**Background**

We sell servo drives online to machine builders and integrators, for robot joints, ball screws and gearboxes. The range lacks a 1.5 kW AC servo motor with a holding brake and an absolute encoder. Motors travel singly by parcel, and damaged connectors and lost keys are frequent causes of returns.

**Goals**

- 4.9 N m continuously at 3000 rpm (1.5 kW) in air of 40 °C; 14.7 N m peak; 5000 rpm at most.
- Rotor inertia at most 3 × 10⁻⁴ kg m².
- With power off, hold at least 7 N m; release on 24 V less 10 %.
- Report a 20-bit absolute position, and keep counting turns on a battery.
- Carry 686 N radially, 5 mm from the shaft's tip, and 196 N axially; bearings last 20,000 hours at 3000 rpm.
- Arrive by parcel with connectors and key unharmed.

**Constraints**

- Amplifier: 200 V three-phase, 9.3 A rated, 28 A peak; encoder on a serial pair.
- Machine: pilot 95 h7, 3 mm high; four M6 screws on a 115 mm circle, tightened from behind.
- Shaft end: 24 h6 × 40 mm, 8 × 7 mm key, M8 end thread.
- Cable sets: shell size 20 with seven contacts for power and brake; ten-pole round connector for the encoder.
- At most 220 mm behind the mounting face, and 55 mm from the axis on the three sides without connectors. At most 7 kg.
- IP67 with plugs mated, except at the shaft, where a lip seal can be added later.
- 6,000 a year, at a works cost of at most 260 euros.
- The maker builds small electric motors. Tooling must be written off in three years, and assembly is by hand at benches.

The designer's answer:

**What the shaft and winding must bear**

The front bearing's centre lies 53 mm behind the radial load, and the rear bearing's another 144.5 mm back. The front one carries 686 × 197.5 / 144.5 = 938 N, the rear one 252 N.

At the keyway's inner end the load bends the shaft with 686 N × 31 mm = 21 N m. The slotted 24 mm section has about 1,090 mm³, so the stress is 20 MPa. Even tripled by the notch it is 60 MPa, against some 250 MPa that C45 bears in rotating bending.

Rated torque asks 4.9 / (2π × 0.0215² × 0.057) = 30 kPa of shear at the rotor's surface. That suits a magnet motor whose winding is well coupled to its frame.

**Layout: everything in line behind the flange**

The order is flange with front bearing, stator, brake, rear bearing, encoder. All the shaft load enters the machine through the flange; of it, the frame carries only the rear bearing's 252 N.

| Choice | Taken | Rejected, and why |
|---|---|---|
| Rotor | 43 mm across, 57 long | 60 across gives the same torque at 29 long, but nearly doubles the active part's inertia: about 3.7 × 10⁻⁴ in all |
| Stator | twelve single teeth, 56 % copper in the coil's section | one-piece ring with inserted coils: at 40 %, copper loss rises from 128 to about 180 W |
| Frame | extrusion | long die casting: 1° of draft over 97 mm costs 1.7 mm a side in the bore, and the die is far dearer |
| Housings | aluminium | iron adds about 2 kg and breaks the 7 kg limit |
| Rear bearing | behind the brake | in front of it, the code disc hangs some 60 mm past its bearing |

**Torque from 9.3 A**

Eight poles face twelve teeth. Each coil has 138 turns of 0.56 mm wire, with four coils in parallel per phase. At 2.3 A and about 2.0 Ω hot, twelve coils lose 128 W. Filled epoxy leads this to the frame. I estimate the winding at 123 °C on a black mounting plate and 142 °C on a bare one; class F allows 155 °C. The insulators are therefore PPS.

At 0.6 N m/A, 5000 rpm (524 rad/s) induces 0.6 × 524 / √3 = 181 V, under the 200 V supply. Two rows of magnets, staggered by 7.5°, cancel the main cogging, which repeats every 15°. A glass-fibre wrap holds the magnets and leaves 0.55 mm to the stator.

**Keeping the stator in a hot frame**

The teeth measure 90.09 mm in a 90 mm bore. Over 80 K aluminium outgrows steel by 11.5 × 10⁻⁶ × 80 × 90 = 0.08 mm, so the grip nearly vanishes. A shoulder, the resin and a 3 mm dowel take over. Peak torque alone would put 327 N on the dowel, or 46 MPa.

**Bearings: one fixed, one floating**

Forward thrust and the rear bearing's 45 N spring raise the front bearing's equivalent load to 0.56 × 938 + 2.3 × 241 = 1,080 N. A 6206 (19.5 kN) then lasts (19,500 / 1,080)³ million turns, about 33,000 hours at 3000 rpm. A slimmer 6006 (13.2 kN) reaches 10,000 and fails. The ring stands 0.2 mm out of its seat, so a retainer plate clamps even the narrowest ring. Rearward thrust reaches it through a circlip, forward thrust through a collar.

The rear 6004 slides against a wave washer, since shaft and housings differ by about 0.1 mm when warm. Both have non-contact seals, because rubbing ones would add heat.

**Holding 7 N m without power**

Six springs of 81 N press an armature and a friction disc against a fixed plate. Two faces at 29 mm give 2 × 0.28 × 487 × 0.029 = 7.9 N m at the lowest friction I count on. A permanent-magnet brake would be shorter, but its release depends on a narrow voltage band.

At 21.6 V and 130 °C the 1,400-turn coil gives about 440 ampere-turns. I estimate 930 N of pull across the new 0.2 mm gap, and 500 N across a worn 0.34 mm. Three spacers of one length set the gap. The disc slides on a splined hub.

**Twenty bits beside a brake magnet**

A resolver does not reach 20 bits. A 512-line optical disc with 11-bit interpolation does: 9 + 11. Two opposed read heads average out run-out. Buying the heads and building the board ourselves serves the cost aim better than a complete bought encoder.

A ring magnet and battery-fed sensors (not drawn) count turns. The disc's hub and screw are non-magnetic stainless steel, so they do not lead the brake's stray flux to those sensors.

**Pieces and how 6,000 a year are made**

The cost aim and the three-year write-off settle the frame: one cheap extrusion die brings fins, bolt notches and four screw ports, tapped at both ends. Gaskets and films come from steel-rule dies. Dies for casting go only where shapes need them.

| Pieces | Material | Process and its demand |
|---|---|---|
| Flange, brake housing, bracket, cover, pedestal | A380 | die-cast with draft; machined at fits and seals |
| Stator frame | 6063-T6 | extruded; one section throughout |
| Shaft; rotor core | C45; S355 | turned; shaft seats ground |
| Balance rings | 6061-T6 | turned |
| 1,248 sheets, 120 end sheets | M400-50A | stamped from varnished strip |
| 24 insulators | PPS-GF40 | injection-moulded |
| 24 slot liners, lead guard, labels | PET film, faced with aramid paper for the liners | die-cut; liners and guard folded |
| Retainer, armature, fixed plate | S235 | stamped; last two ground |
| Magnet body | S235 | turned from hollow bar, milled |
| Brake hub | sintered steel | pressed; bore ground |
| Friction disc | phenolic compound | hot-pressed, faced |
| Spacers; springs | 11SMnPb30; spring steel | turned; coiled |
| Disc hub | stainless 303 | turned, slotted |
| Box lid | DC01 | stamped |
| Gaskets; lead bush | NBR | die-cut; moulded |
| Two boards | FR4 | etched |

Bearings, magnets, wire, receptacles, seals, code disc, read heads and screws are bought.

**Leads and sealing**

Three 1.5 mm² phase leads drop from the power receptacle through a rubber-lined slot to a ring-shaped board behind the coils. The brake feed follows them, then runs over the brake to a keyed plug in a lidded box. The earth lead and the pedestal stand on bare, milled metal. Seven thin leads join the encoder board to its own receptacle.

O-rings of 1.5 mm cord, squeezed to 1.2 mm, close the four housing joints. The flange has an empty 42 × 5 mm seat for a lip seal.

**Bench order and service**

1. Wind the teeth, close the ring, solder the board, slide the stator into the hot frame and pot it.
2. Clamp the front bearing in the flange, press in the rotor, fit the circlip and bolt the flange on.
3. Build the brake in its housing. Lift it with 24 V so that its disc finds the spline, then bolt it on.
4. Add rear bearing, bracket, code wheel, board and cover; measure and store the encoder angle.
5. Plug in the brake, close the box and fit the power connector.
6. Cap both connectors and tie the key down with a rubber band.

The encoder is reached by undoing four cover screws; three more and a plug free its board. The potted stator is replaced with its frame.

**Check against the brief**

| Target | Verdict |
|---|---|
| 4.9 N m in 40 °C air | to be tested; estimate 5.3 N m hot |
| 14.7 N m peak | to be tested; estimate 14.9 N m at 28 A, a thin margin; saturation must be worked out first |
| 5000 rpm | to be tested under load; 181 V induced |
| Inertia 3 × 10⁻⁴ | met: 2.5 × 10⁻⁴ kg m² |
| Hold 7 N m | not yet shown: 7.9 N m new, 7.7 N m at a worn gap of 0.34 mm; friction and spring tolerance can use up that margin and must be measured |
| Release at 21.6 V | to be tested; worn, 500 N of pull faces 474 N of springs, so the pull must be worked out more closely or the wear limit lowered |
| 20 bits, turn count | resolution met; accuracy and battery counting to be tested |
| Shaft loads, 20,000 h | bearing fatigue met at about 33,000 h with both loads; grease life to be tested |
| Parcel transport | not shown: caps and key band are drawn; a carton must be designed, then drop-tested |
| Amplifier and cable sets | connectors met: size 20 with seven contacts, ten-pole round; running with the amplifier to be tested |
| Machine face, shaft end | met: pilot 95 h7 × 3, four 7 mm holes on 115 mm; 24 h6 × 40, 8 × 7 key, M8 |
| 220 mm; 55 mm | met: 198 and 50 mm |
| 7 kg | met: about 6 kg |
| IP67, later lip seal | sealing to be tested; seat provided |
| 6,000 a year, tooling, bench work | processes chosen for it; write-off not costed |
| 260 euros | not costed: parts, labour and tooling must be added up before dies are ordered; extruded frame, rule dies and own encoder board serve it |

These weak spots are still open:

- The braked shaft can rock by about 1°. The buyer must say whether the axes allow it; if not, the spline and the armature's guides need less play.
- The winding has no thermistor; only the overload cut-out in the amplifier's cabinet guards it. One must be added unless the buyer confirms that this is enough.
- Without the lip seal, only the bearing's seals keep dust out; dusty machines need it fitted.
- A bare mounting plate uses up much of the temperature margin; it is to be asked which plate the rating must hold on.

design.py (build123d, millimetres) builds the pieces and their assembly, and ends with product, the parts list, where each made piece names the folder of its shop programs. Its other words: bodies: what moves as one, the first standing still; joins: how the copies of a body hold; joints: a tree, each at 0 in the pose drawn; after: joints that move first; stops: copies that meet at the end of a range; springs: their two ends; cables: drawn only; order: each copy with the way it comes from, and how far; show: about six seconds of the product at work; stands: false if it is held, hung or bolted down; mounted: what a wall, door or bench holds; yearly: how many are made in a year; spec: the ratings, loads, sizes and flows of such a product; drives: what moves each axis. Part 1 of 3:

FILE: design.py
"""AC servo motor, 1.5 kW, 4.9 N m, 3000 rpm, 200 V, with holding brake and absolute encoder."""

from functools import cache
from math import cos, radians, sin, sqrt, tan

from build123d import *


# Pieces on the shaft's line are drawn about z, with y up; z is 0 at the flange face and negative behind it.
# Pieces on top of the motor are drawn standing on z = 0, with x along the shaft.

# Outline, shared by flange, frame and brake housing
SIDE = 100
HALF = SIDE / 2
NOTCH = 33  # corner notches for the mounting bolts begin this far from the middle
TIE_R, TIE_ANGLE = 52.5, 57.5  # four screw ports, a quarter turn apart
BORE_D, FRONT_BORE_D = 90, 88  # the step between the two stops the stator
SPIGOT_PLAY = 0.06
FIN_GAPS = ((12.5, 17.5), (19.5, 24), (26, 31))  # the last is left out over a screw port
FLAT_HALF = 10.5
STOCK, CAST_FILLET = 0.5, 0.8  # machining allowance on castings, and the radius at the floor of their pockets
SEAL_CORD, SEAL_WIDE, SEAL_DEEP = 1.5, 2, 1.2  # O-rings and their recesses
LEAD_IN = 0.4
GASKET_T, GASKET_GAP = 1, 0.8

# Threads: tap drill, pitch, clearance hole
THREADS = {2.5: (2.05, 0.45, 2.9), 3: (2.5, 0.5, 3.4), 4: (3.3, 0.7, 4.5), 5: (4.2, 0.8, 5.5), 8: (6.8, 1.25, 9)}
DRILL_POINT = 140
SPRING_WASHERS = {3: (5.9, 0.7), 4: (7.6, 1), 5: (9.2, 1.3)}  # JIS B 1251: outside, thickness
DOWEL_FIT = 0.02  # a dowel's hole is reamed so much under its size

# Front flange: IEC 60072 FF115 face, pilot 95 h7
FLANGE_T, CORNER_T, BOSS_T = 11, 4, 10
CORNER_D, CORNER_R = 130, 6
MOUNT_PCD, MOUNT_D, MOUNT_BOSS_D = 115, 7, 13
PILOT_D, PILOT_H, PILOT_PLAY = 95, 3, 0.02
FACE_Z = 2
GROOVE_R, GROOVE_Z = (43.5, 45.5), -4
POCKET_R, POCKET_Z, POCKET_RIB, POCKET_LAND, POCKETS = (26, 39.5), -1.5, 3, 14, 12
OIL_SEAL_D, OIL_SEAL_W = 42, 5  # seat for the optional 30 x 42 x 5 lip seal
OIL_STOP_D = 41  # its shoulder keeps that seal off the circlip
TIE_SINK_D, TIE_SINK_Z, TIE_BOSS_D = 9, -5.5, 12
CLAMP_R, CLAMP_ANGLE, CLAMP_SINK_D, CLAMP_SINK_Z, CLAMP_BOSS_D = 38, 30, 8.2, -4, 10.4
SEAL_WASHER_T = 1
LAND_R, LIGHTENING_FROM, LIGHTENING_WALL, LIGHTENING_Z = 46.9, 16, 2, -4  # pockets cored outside the sealing land
FLANGE_SPIGOT_Z, FLANGE_HUB_R, FLANGE_RECESS_R, FLANGE_WEB_Z = -15, 35, 41.5, -5.5

# Bearings: bore, outside, width
FRONT_BEARING, FRONT_BEARING_Z = (30, 62, 16), -5  # 6206
REAR_BEARING, REAR_BEARING_Z = (20, 42, 12), -151.5  # 6004
COLLAR_Z = FRONT_BEARING_Z - FRONT_BEARING[2]
BEARING_NIP = 0.2  # the outer ring stands so far out of its seat, so that the retainer clamps the narrowest ring too
FLANGE_HUB_Z = COLLAR_Z + BEARING_NIP
RETAINER_D, RETAINER_BORE, RETAINER_T = 87, 54, 4
WAVE_D, WAVE_BORE, WAVE_T, WAVE_PRELOAD, WAVES = 41, 34, 0.4, 0.1, 3

# Stator frame
FRAME_END = -108
FIN_ROOT_R, NOTCH_ROOT_R, FLAT_AT = 48.5, 49.5, 48.7
PAD_HALF, PAD_Y = 20.5, 51
SEAT_Y, SEAT_Z = 50.7, -56  # behind that z the pad is milled and left bare, for the pedestal and the earth lug
FINE_RIBS, FINE_PITCH, FINE_R = 9, 1.35, 0.4
SLOT_Z, SLOT_LONG, SLOT_WIDE, SLOT_R = -100.2, 8, 16, 3  # the leads' way up
BUSH_WALL, BUSH_H = 1, 5.4
STATOR_PIN, STATOR_PIN_Z, STATOR_PIN_Y = (3, 8), -88, 43.9  # the dowel that keys the stator
PORT_THREAD = 15

# Brake housing
PLATE_END, FIN_END, SQUARE_END, HOUSING_END = -112.5, -146, -148.5, -162
HOUSING_DRAFT, HOUSING_ROOT_R, NOTCH_FILLET, FINNED_SIDES = 0.75, 46, 4, (0, 180, 270)
ROUND_R, ROUND_BLEND, LUG_BLEND = 43, 1, 3
LUG_X, LUG_Y, LUG_SCREW = 44.5, (14, 28.5), (40.5, 24.5)
LUG_POCKET, LUG_POCKET_D, LUG_CORED, BOLT_SEAT_T = (39.7, 18.3), 4.4, 12.5, 5
HOUSING_SPIGOT_Z, CAVITY_R, CAVITY_FLOOR, BRAKE_SEAT, SEAT_RELIEF = -105, 42.5, -150.5, 4, 1.2
CHANNEL_HALF, CHANNEL_Y, CHANNEL_END = 7, 43.5, -144
REAR_SPIGOT_D, REAR_SPIGOT_Z, REAR_POCKET_R, REAR_POCKET_Z = 78, -165, (23.8, 37.5), -154
BOX_Z, BOX_WIDE, BOX_LONG, BOX_TOP, BOX_WALL, BOX_FLOOR = -127, 48.5, 27.5, 58, 2.5, 49
BOX_SCREWS = (18, 39)  # pitch along and across the shaft
BRIDGE_LONG = 10  # carries the terminal block
LID_T, LID_R = 1.5, 2

# Rear bracket and encoder cover
BRACKET_END, BRACKET_FLOOR = -172, -168
BRACKET_SCREW_R, BRACKET_SCREW_ANGLE, BRACKET_HOLE_D = 28.5, 30, 22
COVER_SPIGOT_D, COVER_SPIGOT_Z, BRACKET_RECESS_R = 71, -174.5, 32.5
POST_R, POST_ANGLE, POST_D, POST_Z = 25, 90, 6, -181  # leaves 1.5 between code disc and read heads
DOWEL, DOWEL_PROUD, DOWEL_HOLE, DOWEL_PLAY = (2.5, 6), 2.5, 4.5, 0.05  # two locate the encoder board, one clocks the disc hub
DOWEL_ANGLE = 120
COVER_FLANGE_Z, COVER_END, COVER_R, COVER_BORE_R, COVER_WALL = -176, -198, 39, 35, 2.5
SIGNAL_X, SIGNAL_Z, SIGNAL_Y, SIGNAL_PAD, SIGNAL_SCREWS, SIGNAL_HOLE_D = 15, -186, 39, 24, 18, 13
SIGNAL_PAD_UNDER, SIGNAL_PAD_LEAD_IN = 31, 1.2
SIGNAL_FLANGE_T, SIGNAL_BARREL = 2, (13.5, 9.5)

# Connector pedestal and power receptacle: MIL-DTL-5015 box mount, shell size 20, insert 20-15
POWER_Z = -77
PEDESTAL_SIDE, PEDESTAL_H, PEDESTAL_WALL, PEDESTAL_DRAFT = 40, 26, 3.5, 1
POWER_BACK_D, PEDESTAL_HOLE_D = 29, 30  # the rear barrel of shell size 20, and the hole that takes it
FOOT_BACK, FOOT_T, FOOT_SCREWS = -29.5, 6, ((-24, 14.5), (-24, -14.5))
FRONT_SCREW_X, PILLAR_D = 9, 8.5  # a third screw stands inside
HOOD_BACK, HOOD_HALF, HOOD_H, HOOD_WALL, HOOD_R = -28.2, 9.5, 25, 2, 2
# The foot is screwed down on bare metal, which earths it; its gasket lies in a groove
FOOT_GROOVE_X, FOOT_GROOVE_Y, FOOT_GROOVE_W, FOOT_GROOVE_R = (-31, -19.5, 18.8), (11.3, 18.8), 5, 3
FOOT_GASKET_W, FOOT_GASKET_PLAY = 3.2, 0.2
POWER_FLANGE, POWER_FLANGE_T, POWER_SCREWS, POWER_BARREL = 38.1, 3, 29.4, (31.75, 19)
POWER_PIN_R, POWER_CUP_Z = 7.5, -11
EARTH_Z, EARTH_BARREL = POWER_Z - POWER_PIN_R / 2, 6.5  # under the earth contact
POWER_Y = SEAT_Y + PEDESTAL_H + GASKET_GAP

# Shaft: end 24 h6 x 40 with a DIN 6885 key 8 x 7 and an M8 end thread
SHAFT_TIP, SHAFT_END_D, SHOULDER_Z, SHOULDER_R = 45, 24, 5, 1
KEY_W, KEY_H, KEY_L, KEY_DEEP, KEY_ANGLE = 8, 7, 32, 4, 180
END_THREAD_DEEP = 16
END_CENTRE_D, STUB_CENTRE_D = 9.6, 5  # both end threads begin in a 60 degree centre
COLLAR_D, CORE_SEAT_D, NECK_D, HUB_SEAT_D, TAIL_D, STUB_D = 35, 30, 28, 25, 24, 10
BEARING_FIT, PRESS_FIT, RING_FIT, BOND_PLAY = 0.01, 0.04, 0.07, 0.03
HUB_Z, HUB_L, STUB_Z, STUB_END = -104.5, 11.5, -165, -174
STUB_TAPER, HUB_PIN_R, HUB_SLOT_R = 1 / 10, 7.5, 7.4  # the taper centres the disc hub, and a dowel in line with the keys clocks it
HUB_KEY_W, HUB_KEY_L, HUB_KEY_DEEP, HUB_KEY_TOP = 6, 10, 3.5, 15.3
CLIP_GROOVE_D, CLIP_T, CLIP_GROOVE = 28.6, 1.5, 1.6  # DIN 471

# Active parts: 12 teeth and 8 poles give 0.6 N m an ampere, and 180 V at 5000 rpm. All that turns has 2.5e-4 kg m2.
STACK_Z, LAMINATION_T, LAMINATIONS, END_SHEETS, TEETH = -34.5, 0.5, 104, 5, 12
STACK_L = (LAMINATIONS + 2 * END_SHEETS) * LAMINATION_T
STACK_END = STACK_Z - STACK_L
STATOR_BORE_R, TOOTH_HALF, SHOE_HALF, SHOE_X, YOKE_X, SLOT_FILLET = 22.3, 3.6, 4.3, 24.1, 39.5, 0.5
TONGUE_AT, TONGUE_R, PEG_X, PEG_D = 43.2, 0.8, 41.7, 2
# The frame's M7 bore grips the teeth by 0.09 to 0.125; shoulder, dowel and resin hold them at any temperature
SHRINK_FIT, STACK_LEAD_IN, KEY_NOTCH_W, KEY_NOTCH_X = 0.09, 0.25, 3.1, 43.75
# Each liner goes right round its coil side and laps the insulators' skirts, so two films lie between phases; resin fills the gaps that are left
LINER_T, LINER_L, LINER_X, LINER_Y, FOLD_R = 0.25, STACK_L - 0.4, 24.7, 5.9, 0.3
FLAP_X, FLAP_GAP = 23.6, 0.05
SKIRT_T, SKIRT_H, SKIRT_PLAY = 0.8, 2.4, 0.05
CAP_T, CAP_R, INSULATOR_H, CHEEK_T, CHEEK_HALF, TAB_X, TAB_HALF = 1, 0.9, 7.7, 1.8, (5.7, 10.3), 43.4, 4.5
COIL_X, COIL_BUILD, CROSS_OVER, COIL_PLAY = (25.1, 39.1), (2.5, 6.1), 0.3, 0.15
COIL_LEAD, COIL_LEAD_D, COIL_HOLE = (37.5, 7.5), 0.8, 1
STAR_BOARD_D, STAR_BOARD_BORE, STAR_BOARD_T, STAR_BOARD_Z = 84, 46, 1.2, STACK_END - INSULATOR_H
PHASE_TABS, PHASE_TAB_Y, TAB_LEGS, TAB_HOLE, TAB_PROUD = (-6, 0, 6), 27.5, (-1.5, 1.5), 1.4, 0.6
RESIN_Z = (-26.2, -104.5)  # resin closes in the winding and leads its heat to the frame
POLES, CORE_D, ROTOR_D, MAGNET_EDGE, MAGNET_ARC, STAGGER = 8, 36, 43, 1.8, 42, 7.5
RING_T, WRAP_T = 4, 0.25

# Brake: 6 springs of 81 N on two faces at a mean radius of 29 hold 7.9 N m with a friction of 0.28, and 9.9 N m with 0.35.
# At 21.6 V and 130 C the coil gives 445 ampere-turns: 930 N across the new gap, which is held within 0.04, and 500 N across 0.34.
BRAKE_D, BRAKE_BORE, MAGNET_BODY_L, BRAKE_GAP = 80, 26, 28, 0.2
BRAKE_COIL_R, BRAKE_COIL_DEEP, POTTING_T, POTTING_UNDER = (22, 31.5), 22, 1.5, 0.5
ARMATURE_T, PLATE_T, PLATE_BORE = 5.8, 3.8, 49
DISC_T, FRICTION_R, DISC_RELIEF, DISC_COLLAR_R, DISC_COLLAR_H, DISC_STOCK = 5, (26, 32), 0.5, 23.5, 3, 0.3
SPRING_R, SPRING_ANGLE, SPRINGS, SPRING_POCKET_D, SPRING_POCKET = 35.7, 0, 6, 6.3, 21
SPRING_D, SPRING_WIRE, SPRING_COILS, SPRING_FREE = 6, 1.2, 12, 26.3
SPACER_ANGLE, SPACER_D, SPACER_BORE, SPACER_SEAT_D, SPACER_SEAT, GUIDE_PLAY = 30, 6.5, 4.2, 6.55, 2, 0.2
BRAKE_SCREW_R, BRAKE_SCREW_ANGLE = 34, 90
# Spline and guides together let the braked shaft rock by 1 degree
SPLINE_TEETH, SPLINE_R, SPLINE_HALF, SPLINE_PLAY, SPLINE_LEAD_IN = 16, (18, 20), (2.3, 1.4), 0.1, 0.8
BRAKE_LEAD_D, BRAKE_LEAD_X, BRAKE_LEAD_Z, LEAD_SLOT_W, LEAD_SLOT_DEEP = 1.3, 1.7, -136, 8, 15.5
FEED_X, FEED_Y = 5.3, 42  # where the brake's feed leaves the stator's resin
GUARD_T, GUARD_W, GUARD_Y, GUARD_LEG_X, GUARD_RAMP_R = 0.5, 11, 40.6, 5.5, 4
BLOCK, BLOCK_SEAT, BLOCK_POLE_X, BRAKE_PLUG_H = (8, 15, 5), 2.4, 5.2, 3
POLE_Z = CAVITY_FLOOR + MAGNET_BODY_L
ARMATURE_Z = POLE_Z + BRAKE_GAP
DISC_Z = ARMATURE_Z + ARMATURE_T
PLATE_Z = DISC_Z + DISC_T

# Encoder: two read heads face each other across the shaft; the mean of their readings is free of the disc's run-out and the bearing's play.
# Hub and screw are non-magnetic, so that they neither lead the brake's stray flux to the turn sensors nor short the ring magnet.
DISC_HUB_D, DISC_FLANGE_D, DISC_BOSS_D, DISC_HUB_Z, DISC_SEAT_Z, DISC_HUB_END = 19, 25, 12, STUB_Z - 0.5, -177, -179.5
DISC_FLANGE_T, DISC_HUB_FLOOR, DISC_HUB_EDGE = 2, STUB_END - 0.5, 0.3
CODE_DISC_D, CODE_DISC_BORE, CODE_DISC_T, TRACK_R, TURN_MAGNET_D = 41, 12.3, 1, 18, 20
ENCODER_BOARD_D, ENCODER_BOARD_BORE, ENCODER_BOARD_T = 57, 10, 1.6
SOCKET_Y, SOCKET_WAYS, SOCKET_PITCH = -19, 7, 1.25

LABEL_T, WASHER_T, CAP_GRIP = 0.15, 0.5, 0.25
EARTH_LUG_T, LUG_WASHER_T = 0.8, 0.8


def polar(r, angle):
    return r * cos(radians(angle)), r * sin(radians(angle))


def ring_of(r, count, start=0):
    return [polar(r, start + k * 360 / count) for k in range(count)]


def lean(depth, angle):
    return depth * tan(radians(angle))


def level(z):
    return Plane.XY.offset(z)


def top_plane(y):
    """Looks down on the motor: x runs along the shaft, y across it."""
    return Plane(origin=(0, y, 0), x_dir=(0, 0, 1), z_dir=(0, 1, 0))


def corners(long, wide, x=0):
    return [(x + i * long / 2, j * wide / 2) for i in (1, -1) for j in (1, -1)]


TIES = ring_of(TIE_R, 4, TIE_ANGLE)
MOUNTS = ring_of(MOUNT_PCD / 2, 4, 45)
CLAMPS = ring_of(CLAMP_R, 3, CLAMP_ANGLE)
LUGS, LUG_POCKETS = ([tuple(Vector(place).rotate(Axis.Z, 90 * k))[:2] for k in range(4)] for place in (LUG_SCREW, LUG_POCKET))
BRACKET_SCREWS = ring_of(BRACKET_SCREW_R, 3, BRACKET_SCREW_ANGLE)
POSTS = ring_of(POST_R, 3, POST_ANGLE)
DOWELS = ring_of(POST_R, 2, DOWEL_ANGLE)
READ_HEADS = ring_of(TRACK_R, 2)
SPACERS = ring_of(SPRING_R, 3, SPACER_ANGLE)
BRAKE_SPRINGS = ring_of(SPRING_R, SPRINGS, SPRING_ANGLE)
BRAKE_SCREWS = ring_of(BRAKE_SCREW_R, 3, BRAKE_SCREW_ANGLE)
TOOTH_ANGLES = [k * 360 / TEETH for k in range(TEETH)]
LID_SCREWS = corners(*BOX_SCREWS)

# Tapped holes: thread, depth of thread, depth of drilling
M3_HOLE = (3, 5.5, 6.3)
FOOT_HOLE = (3, 6.2, 7)
LID_HOLE = (3, 6, 7)
POWER_HOLE = (3, 7, 8)
LUG_HOLE = (4, 11.5, 13)
BRAKE_HOLE = (3, 7.5, 8.5)
SPACER_HOLE = (4, 9.5, 11)
BRACKET_HOLE = (3, 6.5, 7.5)
POST_HOLE = (2.5, 5.5, 6.5)
END_HOLE = (8, END_THREAD_DEEP, 20)
STUB_HOLE = (4, 12, 13.5)


def half_section(*points):
    """A closed outline of (radius, z), to be revolved about z."""
    with BuildSketch(Plane.XZ) as section:
        Polygon(*points, align=None)
    return section.sketch


def tube_section(inside, outside, z0, z1, edge=0.0):
    """The half section of a ring between two diameters, with all four edges broken."""
    with BuildSketch(Plane.XZ) as section:
        with Locations(((inside + outside) / 4, (z0 + z1) / 2)):
            Rectangle((outside - inside) / 2, abs(z1 - z0))
        if edge:
            chamfer(section.vertices(), edge)
    return section.sketch


def tapped(d, thread_deep, drill_deep):
    """A blind tapped hole that goes down from z = 0."""
    core = THREADS[d][0] / 2
    with BuildPart() as hole:
        revolve(half_section((0, 0), (d / 2, 0), (d / 2, -thread_deep), (core, -thread_deep), (core, -drill_deep),
                             (0, -drill_deep - lean(core, 90 - DRILL_POINT / 2))), Axis.Z)
    return hole.part


def taper_pin(d, z0, z1, draft):
    """A cast boss or cored hole: d across at z0, narrowing toward z1."""
    with BuildPart() as pin:
        revolve(half_section((0, z0), (d / 2, z0), (d / 2 - lean(abs(z1 - z0), draft), z1), (0, z1)), Axis.Z)
    return pin.part


def seal_recess(d, mouth, deep, way):
    """The bore that takes a spigot, with the recess for its O-ring; way is the direction into the piece."""
    r, seat = d / 2, mouth + way * SEAL_DEEP
    return half_section((0, mouth), (r + SEAL_WIDE, mouth), (r + SEAL_WIDE, seat), (r + 0.3, seat), (r, seat + way * 0.3),
                        (r, mouth + way * deep), (0, mouth + way * deep))


def spigot_cut(d, shoulder, tip):
    """What the lathe takes off round a spigot: its shoulder, its seat, its lead-in and its end face."""
    r, way = (d - SPIGOT_PLAY) / 2, 1 if tip > shoulder else -1
    return half_section((SIDE, shoulder), (r, shoulder), (r, tip - way * LEAD_IN), (r - LEAD_IN, tip), (0, tip),
                        (0, tip + way * 2 * STOCK), (SIDE, tip + way * 2 * STOCK))


def side_gaps(top_pad):
    """The gaps between the fins of one side, as (from, to) along it."""
    gaps = [*FIN_GAPS, *[(-b, -a) for a, b in FIN_GAPS[:2]]]
    return [(PAD_HALF, FIN_GAPS[1][1]), (-FIN_GAPS[1][1], -PAD_HALF), FIN_GAPS[2]] if top_pad else gaps


def lug_outline(z):
    """The round rear section with its four screw lugs, which are blended in at their roots."""
    with BuildSketch(level(z)) as outline:
        Circle(ROUND_R)
        with PolarLocations(0, 4):
            with Locations((LUG_X - 10, sum(LUG_Y) / 2)):
                RectangleRounded(20, LUG_Y[1] - LUG_Y[0], 1.5)
        offset(amount=LUG_BLEND)
        offset(amount=-LUG_BLEND)
    return outline.sketch


# ---------------------------------------------------------------- housings

def lightening(tie_boss_d):
    """Two pockets in the top side of the square, between the sealing land and the outer wall; they keep clear of a bolt's boss."""
    wide, tall = NOTCH - LIGHTENING_WALL - LIGHTENING_FROM, 20
    with BuildSketch() as pockets:
        with GridLocations(2 * LIGHTENING_FROM + wide, 0, 2, 1):
            with Locations((0, HALF - LIGHTENING_WALL - tall / 2)):
                Rectangle(wide, tall)
        Circle(LAND_R, mode=Mode.SUBTRACT)
        if tie_boss_d:
            with Locations((TIES[0][0] + 5, TIES[0][1])):
                Rectangle(tie_boss_d + 10, 30, mode=Mode.SUBTRACT)
        fillet(pockets.vertices(), 1.2)
    return pockets.sketch


@cache
def flange_casting():
    back, hub_end, spigot_end = -FLANGE_T - STOCK, FLANGE_HUB_Z - STOCK, FLANGE_SPIGOT_Z - STOCK
    # Twelve pockets between radial ribs
    with BuildPart() as face_pockets:
        with BuildSketch(level(FACE_Z + STOCK)) as pockets:
            Circle(POCKET_R[1])
            Circle(POCKET_R[0], mode=Mode.SUBTRACT)
            with PolarLocations(sum(POCKET_R) / 2, POCKETS):
                Rectangle(20, POCKET_RIB, mode=Mode.SUBTRACT)
            with PolarLocations(sum(POCKET_R) / 2, len(CLAMPS), CLAMP_ANGLE):
                Rectangle(20, POCKET_LAND, mode=Mode.SUBTRACT)
            fillet(pockets.vertices(), 1.5)
        extrude(amount=POCKET_Z - FACE_Z - STOCK, taper=5)
        fillet(face_pockets.edges().group_by(Axis.Z)[0], CAST_FILLET)
    with BuildPart() as casting:
        with BuildSketch(level(STOCK)) as outline:
            Rectangle(SIDE, SIDE)
            Circle(CORNER_D / 2, mode=Mode.INTERSECT)
            fillet(outline.vertices(), CORNER_R)
        extrude(amount=back - STOCK, taper=1)
        # Corners relieved from behind, round the bolt bosses
        with BuildSketch(level(-CORNER_T)):
            with PolarLocations(0, 4):
                with Locations((NOTCH + 12.3, NOTCH + 12.3)):
                    Rectangle(24, 24)
        extrude(amount=-FLANGE_T, taper=-2, mode=Mode.SUBTRACT)
        with Locations(*MOUNTS):
            add(taper_pin(MOUNT_BOSS_D, 1 - CORNER_T, -BOSS_T, 2))
        with BuildSketch(level(1 - CORNER_T)):
            with PolarLocations(0, 4):
                with Locations((NOTCH + 4, NOTCH + 4)):
                    Rectangle(10, 10)
        extrude(amount=CORNER_T - 1 - BOSS_T, taper=2)
        with Locations(*TIES):
            add(taper_pin(TIE_BOSS_D - 1.2, 1 - CORNER_T, back, 1))
        # Pilot, spigot and bearing hub
        revolve(half_section((0, 0), (PILOT_D / 2 + STOCK + 0.1, 0), (PILOT_D / 2 + STOCK, PILOT_H + STOCK), (GROOVE_R[1] - 1, PILOT_H + STOCK),
                             (GROOVE_R[1] - 1, FACE_Z + STOCK), (0, FACE_Z + STOCK)), Axis.Z)
        add(taper_pin(FRONT_BORE_D + 2 * STOCK + 0.3, back, spigot_end, 2))
        revolve(half_section((GROOVE_R[0] + 0.2, GROOVE_Z), (GROOVE_R[1] - 0.2, GROOVE_Z), (GROOVE_R[1], PILOT_H + 1), (GROOVE_R[0], PILOT_H + 1)), Axis.Z, mode=Mode.SUBTRACT)
        add(taper_pin(2 * FLANGE_RECESS_R, spigot_end, FLANGE_WEB_Z, 3), mode=Mode.SUBTRACT)
        add(taper_pin(2 * FLANGE_HUB_R + 1, FLANGE_WEB_Z, hub_end, 2))
        with BuildSketch(level(FLANGE_WEB_Z)):
            with PolarLocations(CLAMP_R, len(CLAMPS), CLAMP_ANGLE):
                RectangleRounded(CLAMP_BOSS_D - 0.4, CLAMP_BOSS_D - 2, 1.2)
        extrude(amount=hub_end - FLANGE_WEB_Z, taper=2)
        revolve(half_section((0, PILOT_H), (OIL_STOP_D / 2 - STOCK + 0.1, PILOT_H), (OIL_STOP_D / 2 - STOCK - 0.2, FRONT_BEARING_Z - STOCK),
                             (FRONT_BEARING[1] / 2 - STOCK - 0.4, FRONT_BEARING_Z - STOCK), (FRONT_BEARING[1] / 2 - STOCK + 0.1, hub_end), (0, hub_end)),
                Axis.Z, mode=Mode.SUBTRACT)
        add(face_pockets.part, mode=Mode.SUBTRACT)
        # Cored from behind: pockets beside the corners, and the holes that are drilled later
        with BuildSketch(level(back)):
            with PolarLocations(0, 4):
                add(lightening(TIE_BOSS_D))
        extrude(amount=LIGHTENING_Z - back, taper=2.5, mode=Mode.SUBTRACT)
        for holes, d, mouth in ((TIES, THREADS[5][2], back), (MOUNTS, MOUNT_D, -BOSS_T)):
            with Locations(*holes):
                add(taper_pin(d - 0.3, mouth, STOCK, 2), mode=Mode.SUBTRACT)
        with Locations(*TIES):
            add(taper_pin(TIE_SINK_D - 0.4, STOCK, TIE_SINK_Z + 0.3, 4), mode=Mode.SUBTRACT)
        with Locations(*CLAMPS):
            add([taper_pin(THREADS[4][2] - 0.2, hub_end, hub_end + 15, 2), taper_pin(CLAMP_SINK_D - 0.4, FACE_Z + STOCK, CLAMP_SINK_Z + 0.3, 4)], mode=Mode.SUBTRACT)
    return casting.part


def make_front_flange():
    seal_r, stop_r, seat_r, bosses = OIL_SEAL_D / 2, OIL_STOP_D / 2, FRONT_BEARING[1] / 2, CLAMP_R + CLAMP_BOSS_D / 2
    with BuildPart() as flange:
        add(flange_casting())
        pilot = (PILOT_D - PILOT_PLAY) / 2
        revolve(half_section((SIDE, 0), (pilot, 0), (pilot, PILOT_H - LEAD_IN), (pilot - LEAD_IN, PILOT_H), (GROOVE_R[1] - 1, PILOT_H),
                             (GROOVE_R[1] - 1, FACE_Z), (0, FACE_Z), (0, 5), (SIDE, 5)), Axis.Z, mode=Mode.SUBTRACT)
        spigot = (FRONT_BORE_D - SPIGOT_PLAY) / 2
        revolve(half_section((SIDE, -FLANGE_T), (spigot, -FLANGE_T), (spigot, FLANGE_SPIGOT_Z + LEAD_IN), (spigot - LEAD_IN, FLANGE_SPIGOT_Z),
                             (bosses, FLANGE_SPIGOT_Z), (bosses, FLANGE_HUB_Z), (0, FLANGE_HUB_Z), (0, COLLAR_Z - 1), (SIDE, COLLAR_Z - 1)),
                Axis.Z, mode=Mode.SUBTRACT)
        revolve(half_section((0, FACE_Z), (seal_r, FACE_Z), (seal_r, FACE_Z - OIL_SEAL_W), (stop_r, FACE_Z - OIL_SEAL_W), (stop_r, FRONT_BEARING_Z),
                             (seat_r, FRONT_BEARING_Z), (seat_r, FLANGE_HUB_Z + LEAD_IN), (seat_r + LEAD_IN, FLANGE_HUB_Z), (0, FLANGE_HUB_Z)),
                Axis.Z, mode=Mode.SUBTRACT)
        with Locations(*MOUNTS):
            Hole(MOUNT_D / 2)
        with Locations(*TIES):
            CounterBoreHole(THREADS[5][2] / 2, TIE_SINK_D / 2, -TIE_SINK_Z)
        with Locations(*[(x, y, FACE_Z) for x, y in CLAMPS]):
            CounterBoreHole(THREADS[4][2] / 2, CLAMP_SINK_D / 2, FACE_Z - CLAMP_SINK_Z)
    return flange.part


@cache
def frame_section():
    """The extruded outline. The underside repeats the sides."""
    with BuildSketch() as gaps:
        for side in range(4):
            with Locations(Rot(0, 0, 90 * side)):
                for a, b in side_gaps(side == 1):
                    with Locations((HALF - 8, (a + b) / 2)):
                        Rectangle(24, b - a)
        Circle(FIN_ROOT_R, mode=Mode.SUBTRACT)
    with BuildSketch() as section:
        Rectangle(SIDE, 2 * NOTCH)
        Rectangle(2 * NOTCH, SIDE)
        Circle(NOTCH_ROOT_R)
        with Locations((0, PAD_Y - 2)):
            Rectangle(2 * PAD_HALF, 4)
        add(gaps.sketch, mode=Mode.SUBTRACT)
        with PolarLocations(FLAT_AT + 2, 3, 180, 270):
            Rectangle(4, 2 * FLAT_HALF, mode=Mode.SUBTRACT)
        fillet(section.vertices(), 0.5)
        with Locations(*[(i * (HALF - 1.4 - k * FINE_PITCH), j * NOTCH) for k in range(FINE_RIBS) for i in (1, -1) for j in (1, -1)]):
            Circle(FINE_R, mode=Mode.SUBTRACT)
    return section.sketch


def make_stator_frame():
    with BuildPart() as frame:
        with BuildSketch(level(-FLANGE_T)):
            add(frame_section())
            Circle(FRONT_BORE_D / 2, mode=Mode.SUBTRACT)
            with Locations(*TIES):
                Circle(THREADS[5][0] / 2, mode=Mode.SUBTRACT)
        extrude(amount=FRAME_END + FLANGE_T)
        revolve(seal_recess(FRONT_BORE_D, -FLANGE_T, 2, -1), Axis.Z, mode=Mode.SUBTRACT)
        revolve(seal_recess(BORE_D, FRAME_END, STACK_Z - FRAME_END, 1), Axis.Z, mode=Mode.SUBTRACT)
        with Locations(*[(x, y, mouth) for mouth in (-FLANGE_T, FRAME_END) for x, y in TIES]):
            Hole(5 / 2, PORT_THREAD)
        with BuildSketch(top_plane(SEAT_Y)):
            with Locations((SEAT_Z, 0)):
                Rectangle(SIDE, SIDE, align=(Align.MAX, Align.CENTER))
        extrude(amount=1, mode=Mode.SUBTRACT)
        with BuildSketch(top_plane(SEAT_Y)):
            with Locations((SLOT_Z, 0)):
                RectangleRounded(SLOT_LONG, SLOT_WIDE, SLOT_R)
        extrude(amount=-10, mode=Mode.SUBTRACT)
        with Locations(top_plane(SEAT_Y)):
            with Locations(*[(POWER_Z + x, y) for x, y in FOOT_SCREWS]):
                add(tapped(*FOOT_HOLE), mode=Mode.SUBTRACT)
            with Locations((POWER_Z + FRONT_SCREW_X, 0), (EARTH_Z, 0)):
                Hole(4 / 2, 8)
            with Locations((STATOR_PIN_Z, 0)):
                Hole((STATOR_PIN[0] - DOWEL_FIT) / 2, 8)
    return frame.part


def box_outline(plane, inset=0.0):
    with BuildSketch(plane) as outline:
        RectangleRounded(BOX_LONG - 2 * inset, BOX_WIDE - 2 * inset, LID_R)
    return outline.sketch


def box_opening(plane, wall, boss_r):
    with BuildSketch(plane) as opening:
        Rectangle(BOX_LONG - 2 * wall, BOX_WIDE - 2 * wall)
        with Locations(*[(x * (1 + 10 / BOX_SCREWS[0]), y * (1 + 10 / BOX_SCREWS[1])) for x, y in LID_SCREWS]):
            RectangleRounded(10 + 2 * boss_r, 10 + 2 * boss_r, boss_r, mode=Mode.SUBTRACT)
        fillet([v for v in opening.vertices() if abs(v.X) > BOX_LONG / 2 - wall - 0.01 or abs(v.Y) > BOX_WIDE / 2 - wall - 0.01], 1)
    return opening.sketch


def box_plane(y):
    return top_plane(y).shift_origin((0, y, BOX_Z))


@cache
def housing_cavity():
    """The room for the brake and the channel for its leads, as the core forms them."""
    mouth, floor = HOUSING_SPIGOT_Z + STOCK, CAVITY_FLOOR + STOCK
    step, seat, relief = CAVITY_FLOOR + BRAKE_SEAT, BRAKE_D / 2 - STOCK, CAVITY_FLOOR - SEAT_RELIEF
    with BuildPart() as cavity:
        revolve(half_section((0, mouth), (CAVITY_R, mouth), (CAVITY_R - 1, step), (seat, step), (seat - 0.2, relief), (seat - 2.2, relief),
                             (seat - 2.8, floor), (0, floor)), Axis.Z)
        with BuildSketch(level(mouth)):
            with Locations((0, CHANNEL_Y - 5)):
                RectangleRounded(2 * CHANNEL_HALF + 1, 10, 2)
        extrude(amount=CHANNEL_END - mouth, taper=1)
    return cavity.part


@cache
def box_room():
    """The inside of the brake box and its two windows, as the slide forms them."""
    top = BOX_TOP + STOCK
    window = BOX_LONG / 2 - BOX_WALL - 0.5 - BRIDGE_LONG / 2
    with BuildPart() as room:
        extrude(box_opening(box_plane(top), BOX_WALL, 3.5), amount=BOX_FLOOR - top, taper=2)
        with BuildSketch(box_plane(BOX_FLOOR)):
            with GridLocations(BRIDGE_LONG + window, 0, 2, 1):
                RectangleRounded(window, 2 * CHANNEL_HALF - 0.8, 1)
        extrude(amount=CHANNEL_Y - 2.5 - BOX_FLOOR, taper=2)
    return room.part


@cache
def housing_fin_gaps():
    """The gaps between the fins of one side, as its slide forms them. They run out at the rear; in front of a lug a wall stays, as high as the lug."""
    with BuildPart() as gaps:
        for a, b in [*side_gaps(False), (-FLAT_HALF, FLAT_HALF)]:
            at_lug = b > LUG_Y[0] and a < LUG_Y[1]
            for end, floor in ((FIN_END, NOTCH), (SQUARE_END - 3, LUG_X + 0.3 if at_lug else NOTCH)):
                with BuildSketch(Plane.YZ.offset(HALF)):
                    with Locations(((a + b) / 2, (PLATE_END + end) / 2)):
                        RectangleRounded(b - a, PLATE_END - end, 1.5)
                extrude(amount=floor - HALF, taper=2.5)
        revolve(tube_section(0, 2 * HOUSING_ROOT_R, FRAME_END, HOUSING_END), Axis.Z, mode=Mode.SUBTRACT)
    return gaps.part


@cache
def housing_casting():
    front, rear = FRAME_END + STOCK, REAR_SPIGOT_Z - STOCK
    with BuildPart() as rear_pockets:
        with BuildSketch(level(rear)) as pockets:
            Circle(REAR_POCKET_R[1])
            Circle(REAR_POCKET_R[0], mode=Mode.SUBTRACT)
            with PolarLocations(BRACKET_SCREW_R, len(BRACKET_SCREWS), BRACKET_SCREW_ANGLE):
                Rectangle(20, 2, mode=Mode.SUBTRACT)
                with Locations((-3, 0)):
                    SlotCenterToCenter(6, 6.2, mode=Mode.SUBTRACT)
            fillet(pockets.vertices(), 1.2)
        extrude(amount=REAR_POCKET_Z - rear, taper=1.5)
        fillet(rear_pockets.edges().group_by(Axis.Z)[-1], CAST_FILLET / 2)
    with BuildPart() as casting:
        with BuildSketch(level(front)) as outline:
            Rectangle(SIDE, 2 * NOTCH)
            Rectangle(2 * NOTCH, SIDE)
            fillet([v for v in outline.vertices() if abs(v.X) == abs(v.Y)], NOTCH_FILLET)
            fillet([v for v in outline.vertices() if max(abs(v.X), abs(v.Y)) > HALF - 0.01], 1)
        extrude(amount=SQUARE_END - front, taper=HOUSING_DRAFT)
        extrude(lug_outline(SQUARE_END), amount=HOUSING_END - STOCK - SQUARE_END, taper=1)
        fillet(casting.faces().filter_by(Plane.XY).sort_by(Axis.Z)[1].inner_wires()[0].edges(), ROUND_BLEND)
        with Locations(*[Rot(0, 0, angle) for angle in FINNED_SIDES]):
            add(housing_fin_gaps(), mode=Mode.SUBTRACT)
        add(taper_pin(REAR_SPIGOT_D + 2 * STOCK + 0.2, HOUSING_END - STOCK, rear, 2))
        add(taper_pin(BORE_D + 2 * STOCK + 0.2, front, HOUSING_SPIGOT_Z + STOCK, 2))
        extrude(box_outline(box_plane(HALF - 1), -0.25), amount=BOX_TOP + STOCK + 1 - HALF, taper=1.5)
        add([housing_cavity(), box_room(), rear_pockets.part], mode=Mode.SUBTRACT)
        add(taper_pin(REAR_BEARING[1] - 2 * STOCK + 0.3, rear, CAVITY_FLOOR + STOCK, 1.2), mode=Mode.SUBTRACT)
        # Cored: the holes for the tie bolts, the thick corners of the top, and leads for the threads in the lugs
        with Locations(*TIES):
            add(taper_pin(6.6, front, SQUARE_END, HOUSING_DRAFT), mode=Mode.SUBTRACT)
        for pocket, end in zip(lightening(0).faces().sort_by(Axis.X), (FIN_END, SQUARE_END + BOLT_SEAT_T)):
            with BuildSketch(level(front)):
                add(pocket)
            extrude(amount=end - front, taper=HOUSING_DRAFT, mode=Mode.SUBTRACT)
        with Locations(*LUGS):
            add(taper_pin(3.8, HOUSING_END - STOCK, HOUSING_END + LUG_CORED, 2.5), mode=Mode.SUBTRACT)
        with Locations(*LUG_POCKETS):
            add(taper_pin(LUG_POCKET_D, HOUSING_END - STOCK, HOUSING_END + LUG_CORED, 2.5), mode=Mode.SUBTRACT)
    return casting.part


def make_brake_housing():
    seat, bore = BRAKE_D / 2, REAR_BEARING[1] / 2 + 0.01
    with BuildPart() as housing:
        add(housing_casting())
        revolve(spigot_cut(BORE_D, FRAME_END, HOUSING_SPIGOT_Z), Axis.Z, mode=Mode.SUBTRACT)
        revolve(spigot_cut(REAR_SPIGOT_D, HOUSING_END, REAR_SPIGOT_Z), Axis.Z, mode=Mode.SUBTRACT)
        revolve(half_section((0, CAVITY_FLOOR + BRAKE_SEAT), (seat + LEAD_IN, CAVITY_FLOOR + BRAKE_SEAT), (seat, CAVITY_FLOOR + BRAKE_SEAT - LEAD_IN), (seat, CAVITY_FLOOR),
                             (bore, CAVITY_FLOOR), (bore, REAR_SPIGOT_Z + 0.3), (bore + 0.3, REAR_SPIGOT_Z), (0, REAR_SPIGOT_Z)), Axis.Z, mode=Mode.SUBTRACT)
        extrude(box_outline(box_plane(BOX_TOP), -2), amount=1, mode=Mode.SUBTRACT)
        with Locations(*[(x, y, CAVITY_FLOOR) for x, y in BRAKE_SCREWS]):
            Hole(THREADS[3][2] / 2, CAVITY_FLOOR - REAR_POCKET_Z)
        with Locations(*[Pos(x, y, HOUSING_END) * Rot(180, 0, 0) for x, y in LUGS]):
            add(tapped(*LUG_HOLE), mode=Mode.SUBTRACT)
        with Locations(*[Pos(x, y, REAR_SPIGOT_Z) * Rot(180, 0, 0) for x, y in BRACKET_SCREWS]):
            add(tapped(*BRACKET_HOLE), mode=Mode.SUBTRACT)
        with Locations(box_plane(BOX_TOP)):
            with Locations(*LID_SCREWS):
                add(tapped(*LID_HOLE), mode=Mode.SUBTRACT)
        with Locations(box_plane(BOX_FLOOR)):
            Hole(3 / 2, 8)
    return housing.part


@cache
def bracket_casting():
    front, rear = HOUSING_END + STOCK, BRACKET_END - STOCK
    with BuildPart() as casting:
        extrude(lug_outline(front), amount=rear - front, taper=1)
        add(taper_pin(COVER_SPIGOT_D + 2 * STOCK + 0.2, rear, COVER_SPIGOT_Z - STOCK, 2))
        add(taper_pin(REAR_SPIGOT_D - 2 * STOCK, front, REAR_SPIGOT_Z + STOCK, 3), mode=Mode.SUBTRACT)
        add(taper_pin(2 * BRACKET_RECESS_R + 0.6, COVER_SPIGOT_Z - STOCK, BRACKET_FLOOR, 3), mode=Mode.SUBTRACT)
        add(taper_pin(BRACKET_HOLE_D, BRACKET_FLOOR, REAR_SPIGOT_Z + STOCK, 3), mode=Mode.SUBTRACT)
        with Locations(*POSTS, *DOWELS):
            add(taper_pin(POST_D + 0.9, BRACKET_FLOOR, POST_Z - STOCK, 2))
        with Locations(*LUGS):
            add(taper_pin(THREADS[4][2] - 0.2, front, rear, 3), mode=Mode.SUBTRACT)
        with Locations(*LUG_POCKETS):
            add(taper_pin(LUG_POCKET_D - 0.8, front, BRACKET_END + 2, 3), mode=Mode.SUBTRACT)
    return casting.part


def make_rear_bracket():
    spigot = (COVER_SPIGOT_D - SPIGOT_PLAY) / 2
    with BuildPart() as bracket:
        add(bracket_casting())
        revolve(tube_section(0, SIDE + 20, HOUSING_END, HOUSING_END + 1), Axis.Z, mode=Mode.SUBTRACT)
        revolve(seal_recess(REAR_SPIGOT_D, HOUSING_END, HOUSING_END - REAR_SPIGOT_Z, -1), Axis.Z, mode=Mode.SUBTRACT)
        revolve(half_section((SIDE, BRACKET_END), (spigot, BRACKET_END), (spigot, COVER_SPIGOT_Z + LEAD_IN), (spigot - LEAD_IN, COVER_SPIGOT_Z),
                             (BRACKET_RECESS_R - 1, COVER_SPIGOT_Z), (BRACKET_RECESS_R - 1, POST_Z), (0, POST_Z), (0, POST_Z - 1), (SIDE, POST_Z - 1)),
                Axis.Z, mode=Mode.SUBTRACT)
        with Locations(*[(x, y, BRACKET_END) for x, y in LUGS]):
            Hole(THREADS[4][2] / 2)
        with Locations(*[(x, y, BRACKET_FLOOR) for x, y in BRACKET_SCREWS]):
            Hole(THREADS[3][2] / 2, 4)
        with Locations(*[Pos(x, y, POST_Z) * Rot(180, 0, 0) for x, y in POSTS]):
            add(tapped(*POST_HOLE), mode=Mode.SUBTRACT)
        with Locations(*[(x, y, POST_Z) for x, y in DOWELS]):
            Hole((DOWEL[0] - DOWEL_FIT) / 2, DOWEL_HOLE)
    return bracket.part


def signal_plane(y):
    return top_plane(y).shift_origin((SIGNAL_X, y, SIGNAL_Z))


@cache
def cover_room():
    front, floor = BRACKET_END + STOCK, COVER_END + COVER_WALL
    with BuildPart() as room:
        add(taper_pin(2 * COVER_BORE_R, front, floor, 1.5))
        fillet(room.edges().sort_by(Axis.Z)[0], 1.5)
        # The wall is thick under the receptacle, for its four threads
        with BuildSketch(level(floor - 1)):
            with Locations((SIGNAL_X + 2, SIGNAL_PAD_UNDER + 6 - 0.6)):
                Rectangle(SIGNAL_PAD + 7, 12)
        extrude(amount=COVER_SPIGOT_Z - floor + 1, taper=1.5, mode=Mode.SUBTRACT)
    return room.part


@cache
def cover_pins():
    """What the slide cores in the pad: the receptacle's hole, and a lead for each thread."""
    top = 5
    with BuildPart() as pins:
        with Locations(signal_plane(SIGNAL_Y)):
            add(taper_pin(SIGNAL_HOLE_D, top, SIGNAL_PAD_UNDER - SIGNAL_Y - 2, 3))
            with Locations(*corners(SIGNAL_SCREWS, SIGNAL_SCREWS)):
                add(taper_pin(2.9, top, -M3_HOLE[1], 2))
    return pins.part


@cache
def cover_casting():
    front, top = BRACKET_END + STOCK, SIGNAL_Y + STOCK
    with BuildPart() as casting:
        add(taper_pin(2 * COVER_R, COVER_FLANGE_Z, COVER_END, 1))
        fillet(casting.edges().sort_by(Axis.Z)[0], 1.2)
        # The receptacle's pad runs out into the round
        left, right = SIGNAL_X - SIGNAL_PAD / 2 - 0.4, SIGNAL_X + SIGNAL_PAD / 2 + 0.4
        with BuildSketch(level(front)):
            with BuildLine():
                Polyline(polar(COVER_R - 1, 36), (left, 20), (left, top + 0.3), (right, top + 0.3), (right, 31))
                TangentArc((right, 31), polar(COVER_R - 1, 36), tangent=(0, -1))
            make_face()
        extrude(amount=front - COVER_END, dir=(0, 0, -1), taper=1)
        extrude(lug_outline(front), amount=COVER_FLANGE_Z - front, taper=1)
        add([cover_room(), cover_pins()], mode=Mode.SUBTRACT)
    return casting.part


def make_encoder_cover():
    floor = COVER_SPIGOT_Z - 0.2
    with BuildPart() as cover:
        add(cover_casting())
        revolve(tube_section(0, SIDE + 20, BRACKET_END, BRACKET_END + 1), Axis.Z, mode=Mode.SUBTRACT)
        revolve(seal_recess(COVER_SPIGOT_D, BRACKET_END, BRACKET_END - floor, -1), Axis.Z, mode=Mode.SUBTRACT)
        add(taper_pin(2 * (SIGNAL_PAD_UNDER + SIGNAL_PAD_LEAD_IN), floor, floor - 2 * SIGNAL_PAD_LEAD_IN, 45), mode=Mode.SUBTRACT)
        with BuildSketch(signal_plane(SIGNAL_Y)):
            with Locations((0, 2.5)):
                Rectangle(SIGNAL_PAD + 10, SIGNAL_PAD + 6)
        extrude(amount=6, mode=Mode.SUBTRACT)
        with Locations(*[(x, y, BRACKET_END) for x, y in LUGS]):
            Hole(THREADS[4][2] / 2, 6)
        with Locations(signal_plane(SIGNAL_Y)):
            Hole(SIGNAL_HOLE_D / 2, SIGNAL_Y - SIGNAL_PAD_UNDER + 2)
            with Locations(*corners(SIGNAL_SCREWS, SIGNAL_SCREWS)):
                add(tapped(*M3_HOLE), mode=Mode.SUBTRACT)
    return cover.part


def pedestal_outline(z):
    with BuildSketch(level(z)) as outline:
        with Locations(((PEDESTAL_SIDE / 2 + FOOT_BACK) / 2, 0)):
            RectangleRounded(PEDESTAL_SIDE / 2 - FOOT_BACK, PEDESTAL_SIDE, 2.5)
    return outline.sketch


@cache
def pedestal_room():
    """The inside, as the core forms it from below: bosses stay in the corners, and a pillar for the front screw."""
    inside = PEDESTAL_SIDE - 2 * PEDESTAL_WALL
    with BuildPart() as room:
        with BuildSketch(level(-STOCK)) as outline:
            Rectangle(inside, inside)
            with Locations(*corners(POWER_SCREWS + 6, POWER_SCREWS + 6)):
                RectangleRounded(12.5, 12.5, 3.2, mode=Mode.SUBTRACT)
            with Locations((FRONT_SCREW_X + 6, 0)):
                SlotCenterToCenter(12, PILLAR_D, mode=Mode.SUBTRACT)
            fillet([v for v in outline.vertices() if max(abs(v.X), abs(v.Y)) > inside / 2 - 0.01], 1.2)
        extrude(amount=PEDESTAL_H - PEDESTAL_WALL + STOCK, taper=1.5)
        with BuildSketch(level(-STOCK)):
            with Locations((HOOD_BACK + HOOD_WALL + 8, 0)):
                RectangleRounded(16, 2 * (HOOD_HALF - HOOD_WALL), 1.5)
        extrude(amount=HOOD_H - HOOD_WALL - 1 + STOCK, taper=1.2)
    return room.part


def pedestal_mouth():
    return taper_pin(PEDESTAL_HOLE_D, PEDESTAL_H + STOCK, FOOT_T, 2)


@cache
def pedestal_casting():
    with BuildPart() as casting:
        # The hood is blended into the square's rear wall, and its top is rounded
        with BuildSketch(level(-STOCK)) as outline:
            RectangleRounded(PEDESTAL_SIDE, PEDESTAL_SIDE, 2.5)
            with Locations((HOOD_BACK + 6, 0)):
                RectangleRounded(12, 2 * HOOD_HALF, HOOD_R)
            fillet([v for v in outline.vertices() if abs(v.X + PEDESTAL_SIDE / 2) < 0.01 and abs(v.Y) < HOOD_HALF + 0.01], HOOD_R)
        extrude(amount=HOOD_H + STOCK, taper=PEDESTAL_DRAFT)
        fillet(casting.edges().group_by(Axis.Z)[-1], HOOD_R / 2)
        with BuildSketch(level(-STOCK)):
            RectangleRounded(PEDESTAL_SIDE, PEDESTAL_SIDE, 2.5)
        extrude(amount=PEDESTAL_H + 2 * STOCK, taper=PEDESTAL_DRAFT)
        extrude(pedestal_outline(-STOCK), amount=FOOT_T + STOCK, taper=PEDESTAL_DRAFT)
        add([pedestal_room(), pedestal_mouth()], mode=Mode.SUBTRACT)
    return casting.part


def foot_groove_points(back, inset):
    """The corners of a line round the square and the hood, so far inside the groove's outer wall."""
    (_, step, front), (narrow, wide) = FOOT_GROOVE_X, FOOT_GROOVE_Y
    half = [(front - inset, wide - inset), (step + inset, wide - inset), (step + inset, narrow - inset), (back + inset, narrow - inset)]
    return [*half, *[(x, -y) for x, y in reversed(half)]]


def foot_band(back, inset, wide):
    with BuildSketch() as band:
        Polygon(*foot_groove_points(back, inset), align=None)
        fillet([v for v in band.vertices() if abs(v.Y) > FOOT_GROOVE_Y[0] + 1 or v.X < FOOT_GROOVE_X[1] - 1], FOOT_GROOVE_R)
        Polygon(*foot_groove_points(back, inset + wide), align=None, mode=Mode.SUBTRACT)
    return band.sketch


def make_pedestal():
    with BuildPart() as pedestal:
        add(pedestal_casting())
        split(bisect_by=Plane.XY, keep=Keep.TOP)
        split(bisect_by=level(PEDESTAL_H), keep=Keep.BOTTOM)
        extrude(foot_band(FOOT_GROOVE_X[0], 0, FOOT_GROOVE_W), amount=GASKET_GAP, mode=Mode.SUBTRACT)
        with Locations(*FOOT_SCREWS):
            Hole(THREADS[3][2] / 2, FOOT_T + 1)
        with Locations((FRONT_SCREW_X, 0)):
            Hole(THREADS[4][2] / 2, FOOT_T + 1)
        with Locations(*[(x, y, PEDESTAL_H) for x, y in corners(POWER_SCREWS, POWER_SCREWS)]):
            add(tapped(*POWER_HOLE), mode=Mode.SUBTRACT)
    return pedestal.part

def make_pedestal_gasket():
    with BuildPart() as gasket:
        extrude(foot_band(FOOT_BACK - 0.1, FOOT_GASKET_PLAY, FOOT_GASKET_W), amount=GASKET_T)
    return gasket.part


def make_lead_bush():
    """Lines the slot in the frame; it is a tenth larger all round, so that it stays there."""
    with BuildPart() as bush:
        with BuildSketch():
            RectangleRounded(SLOT_LONG + 0.2, SLOT_WIDE + 0.2, SLOT_R + 0.1)
            RectangleRounded(SLOT_LONG - 2 * BUSH_WALL, SLOT_WIDE - 2 * BUSH_WALL, 1.2, mode=Mode.SUBTRACT)
        extrude(amount=BUSH_H)
    return bush.part


def make_box_lid():
    with BuildPart() as lid:
        extrude(box_outline(Plane.XY), amount=LID_T)
        with Locations(*LID_SCREWS):
            Hole(THREADS[3][2] / 2)
    return lid.part


def make_lid_gasket():
    with BuildPart() as gasket:
        extrude(box_outline(Plane.XY), amount=GASKET_T)
        extrude(box_opening(Plane.XY, 3.2, 4.8), amount=GASKET_T, mode=Mode.SUBTRACT)
        with Locations(*LID_SCREWS):
            Hole(1.6)
    return gasket.part


def label(long, wide):
    with BuildPart() as film:
        with BuildSketch():
            RectangleRounded(long, wide, 1)
        extrude(amount=LABEL_T)
    return film.part


def make_rating_label():
    return label(36, 25)


def make_side_label():
    return label(43, 19)


def make_rear_label():
    return label(28, 40)


# ---------------------------------------------------------------- rotor

def shaft_steps():
    """From the tip to the rear bearing's seat: each diameter, and the z at which it ends."""
    return [(SHAFT_END_D, SHOULDER_Z), (FRONT_BEARING[0] + BEARING_FIT, COLLAR_Z), (COLLAR_D, STACK_Z + RING_T),
            (CORE_SEAT_D + PRESS_FIT, STACK_END - RING_T), (NECK_D, HUB_Z), (HUB_SEAT_D - BOND_PLAY, HUB_Z - HUB_L - 1), (TAIL_D, REAR_BEARING_Z),
            (REAR_BEARING[0] + BEARING_FIT, STUB_Z)]


def on_taper(z):
    return STUB_D / 2 - (STUB_Z - z) * STUB_TAPER / 2, z


def shaft_outline():
    """(radius, z) from the tip to the stub, with a lead-in on every step."""
    steps = shaft_steps()
    points = [(steps[0][0] / 2 - 1, SHAFT_TIP), (steps[0][0] / 2, SHAFT_TIP - 1)]
    for (d, z), (then, _) in zip(steps, [*steps[1:], (STUB_D, 0)]):
        r, edge = d / 2, min(0.5, abs(then - d) / 4)
        points += [(r, z), (then / 2 - edge, z), (then / 2, z - edge)] if then > d else [(r, z + edge), (r - edge, z), (then / 2, z)]
    return [*points, on_taper(STUB_END + 0.5), (on_taper(STUB_END)[0] - 0.5, STUB_END), (0, STUB_END)]


def key_plane(r):
    return Plane(origin=(r, 0, 0), x_dir=(0, 0, 1), z_dir=(1, 0, 0))


def make_shaft():
    with BuildPart() as shaft:
        revolve(half_section((0, SHAFT_TIP), *shaft_outline()), Axis.Z)
        fillet(shaft.edges().filter_by(GeomType.CIRCLE).sort_by_distance((SHAFT_END_D / 2, 0, SHOULDER_Z))[0], SHOULDER_R)
        revolve(tube_section(CLIP_GROOVE_D, COLLAR_D, FRONT_BEARING_Z, FRONT_BEARING_Z + CLIP_GROOVE), Axis.Z, mode=Mode.SUBTRACT)
        with BuildSketch(key_plane(SHAFT_END_D / 2 - KEY_DEEP)):
            with Locations((SHAFT_TIP, 0)):
                SlotCenterToCenter(2 * KEY_L, KEY_W)
        with BuildSketch(key_plane(HUB_SEAT_D / 2 - HUB_KEY_DEEP)):
            with Locations((HUB_Z - HUB_L / 2, 0)):
                SlotOverall(HUB_KEY_L, HUB_KEY_W)
        extrude(amount=5, mode=Mode.SUBTRACT)
        with Locations((0, 0, SHAFT_TIP)):
            add(tapped(*END_HOLE), mode=Mode.SUBTRACT)
            add(taper_pin(END_CENTRE_D, 0, -3, 30), mode=Mode.SUBTRACT)
        with Locations(Pos(0, 0, STUB_END) * Rot(180, 0, 0)):
            add(tapped(*STUB_HOLE), mode=Mode.SUBTRACT)
            add(taper_pin(STUB_CENTRE_D, 0, -2, 30), mode=Mode.SUBTRACT)
        with Locations((HUB_PIN_R, 0, STUB_Z)):
            Cylinder((DOWEL[0] - DOWEL_FIT) / 2, DOWEL_HOLE, align=(Align.CENTER, Align.CENTER, Align.MIN), mode=Mode.SUBTRACT)
    return shaft.part


def ring(inside, outside, length, edge=0.0):
    with BuildPart() as piece:
        revolve(tube_section(inside, outside, 0, length, edge), Axis.Z)
    return piece.part


def make_rotor_core():
    return ring(CORE_SEAT_D, CORE_D, STACK_L, 0.5)


def make_balance_ring():
    return ring(CORE_SEAT_D + PRESS_FIT - RING_FIT, ROTOR_D, RING_T, LEAD_IN)


def make_magnet():
    inner, edge = CORE_D / 2, CORE_D / 2 + MAGNET_EDGE
    with BuildPart() as magnet:
        with BuildSketch():
            with BuildLine():
                ThreePointArc(polar(inner, -MAGNET_ARC / 2), (inner, 0), polar(inner, MAGNET_ARC / 2))
                Line(polar(inner, MAGNET_ARC / 2), polar(edge, MAGNET_ARC / 2))
                ThreePointArc(polar(edge, MAGNET_ARC / 2), (ROTOR_D / 2, 0), polar(edge, -MAGNET_ARC / 2))
                Line(polar(edge, -MAGNET_ARC / 2), polar(inner, -MAGNET_ARC / 2))
            make_face()
        extrude(amount=STACK_L / 2, dir=(0, 0, 1))
    return magnet.part


def make_magnet_wrap():
    return ring(ROTOR_D, ROTOR_D + 2 * WRAP_T, STACK_L + 2 * RING_T - 2)


def make_bearing_retainer():
    with BuildPart() as retainer:
        with BuildSketch():
            Circle(RETAINER_D / 2)
            Circle(RETAINER_BORE / 2, mode=Mode.SUBTRACT)
            with Locations(*CLAMPS):
                Circle(4 / 2, mode=Mode.SUBTRACT)
        extrude(amount=RETAINER_T)
    return retainer.part


def make_key():
    with BuildPart() as key:
        Box(KEY_H, KEY_W, KEY_L, align=(Align.MIN, Align.CENTER, Align.MAX))
        chamfer(key.edges().filter_by(Axis.Z), 0.3)
    return key.part


def make_hub_key():
    with BuildPart() as key:
        with BuildSketch(key_plane(0)):
            SlotOverall(HUB_KEY_L, HUB_KEY_W)
        extrude(amount=HUB_KEY_W)
    return key.part


def make_rubber_band():
    """One band goes three times round the key for shipping; each turn is drawn as a ring of its own."""
    with BuildPart() as band:
        with BuildSketch() as hull:
            Circle(SHAFT_END_D / 2)
            with Locations((SHAFT_END_D / 2 - KEY_DEEP + KEY_H / 2, 0)):
                RectangleRounded(KEY_H, KEY_W, 0.5)
            tip = SHAFT_END_D / 2 - KEY_DEEP + KEY_H
            Polygon(polar(SHAFT_END_D / 2, -53), (tip, -KEY_W / 2), (tip, KEY_W / 2), polar(SHAFT_END_D / 2, 53), align=None)
            inside = hull.sketch
            offset(amount=1.1)
            add(inside, mode=Mode.SUBTRACT)
        extrude(amount=1.2)
    return band.part


# ---------------------------------------------------------------- stator

def tooth_sheet(outer, yoke, half_wide, tip):
    """One T-shaped sheet of a tooth, with a tongue on one joint, a groove in the other and a key notch in its back; tip is the outline's inner end."""
    half = 180 / TEETH
    side = [*tip, (yoke, half_wide), (yoke, lean(yoke, half)), polar(outer, half)]
    with BuildPart() as sheet:
        with BuildSketch() as outline:
            with BuildLine():
                Polyline(*side)
                ThreePointArc(side[-1], (outer, 0), polar(outer, -half))
                Polyline(*[(x, -y) for x, y in reversed(side)], side[0])
            make_face()
            Circle(STATOR_BORE_R, mode=Mode.SUBTRACT)
            fillet([v for v in outline.vertices() if abs(v.X - yoke) < 0.01 and abs(v.Y) < half_wide + 0.01], SLOT_FILLET)
            with Locations(polar(TONGUE_AT, half)):
                Circle(TONGUE_R)
            with Locations(polar(TONGUE_AT, -half)):
                Circle(TONGUE_R + 0.02, mode=Mode.SUBTRACT)
            with Locations((PEG_X, 0)):
                Circle(PEG_D / 2, mode=Mode.SUBTRACT)
            with Locations((KEY_NOTCH_X + 2, 0)):
                RectangleRounded(4, KEY_NOTCH_W, 0.3, mode=Mode.SUBTRACT)
        extrude(amount=LAMINATION_T, dir=(0, 0, 1))
    return sheet.part


def make_lamination():
    shoe = sqrt(STATOR_BORE_R ** 2 - SHOE_HALF ** 2)
    return tooth_sheet((BORE_D + SHRINK_FIT) / 2, YOKE_X, TOOTH_HALF, [(shoe, SHOE_HALF), (shoe + 1, SHOE_HALF), (SHOE_X, TOOTH_HALF)])


def make_end_lamination():
    """Lies at both ends of a tooth. It is set back round the slot to take the insulator's skirt, and at its back as a lead-in."""
    room = SKIRT_T + SKIRT_PLAY
    return tooth_sheet(BORE_D / 2 - STACK_LEAD_IN, YOKE_X + room, TOOTH_HALF - room, [(LINER_X + SKIRT_PLAY, TOOTH_HALF - room)])
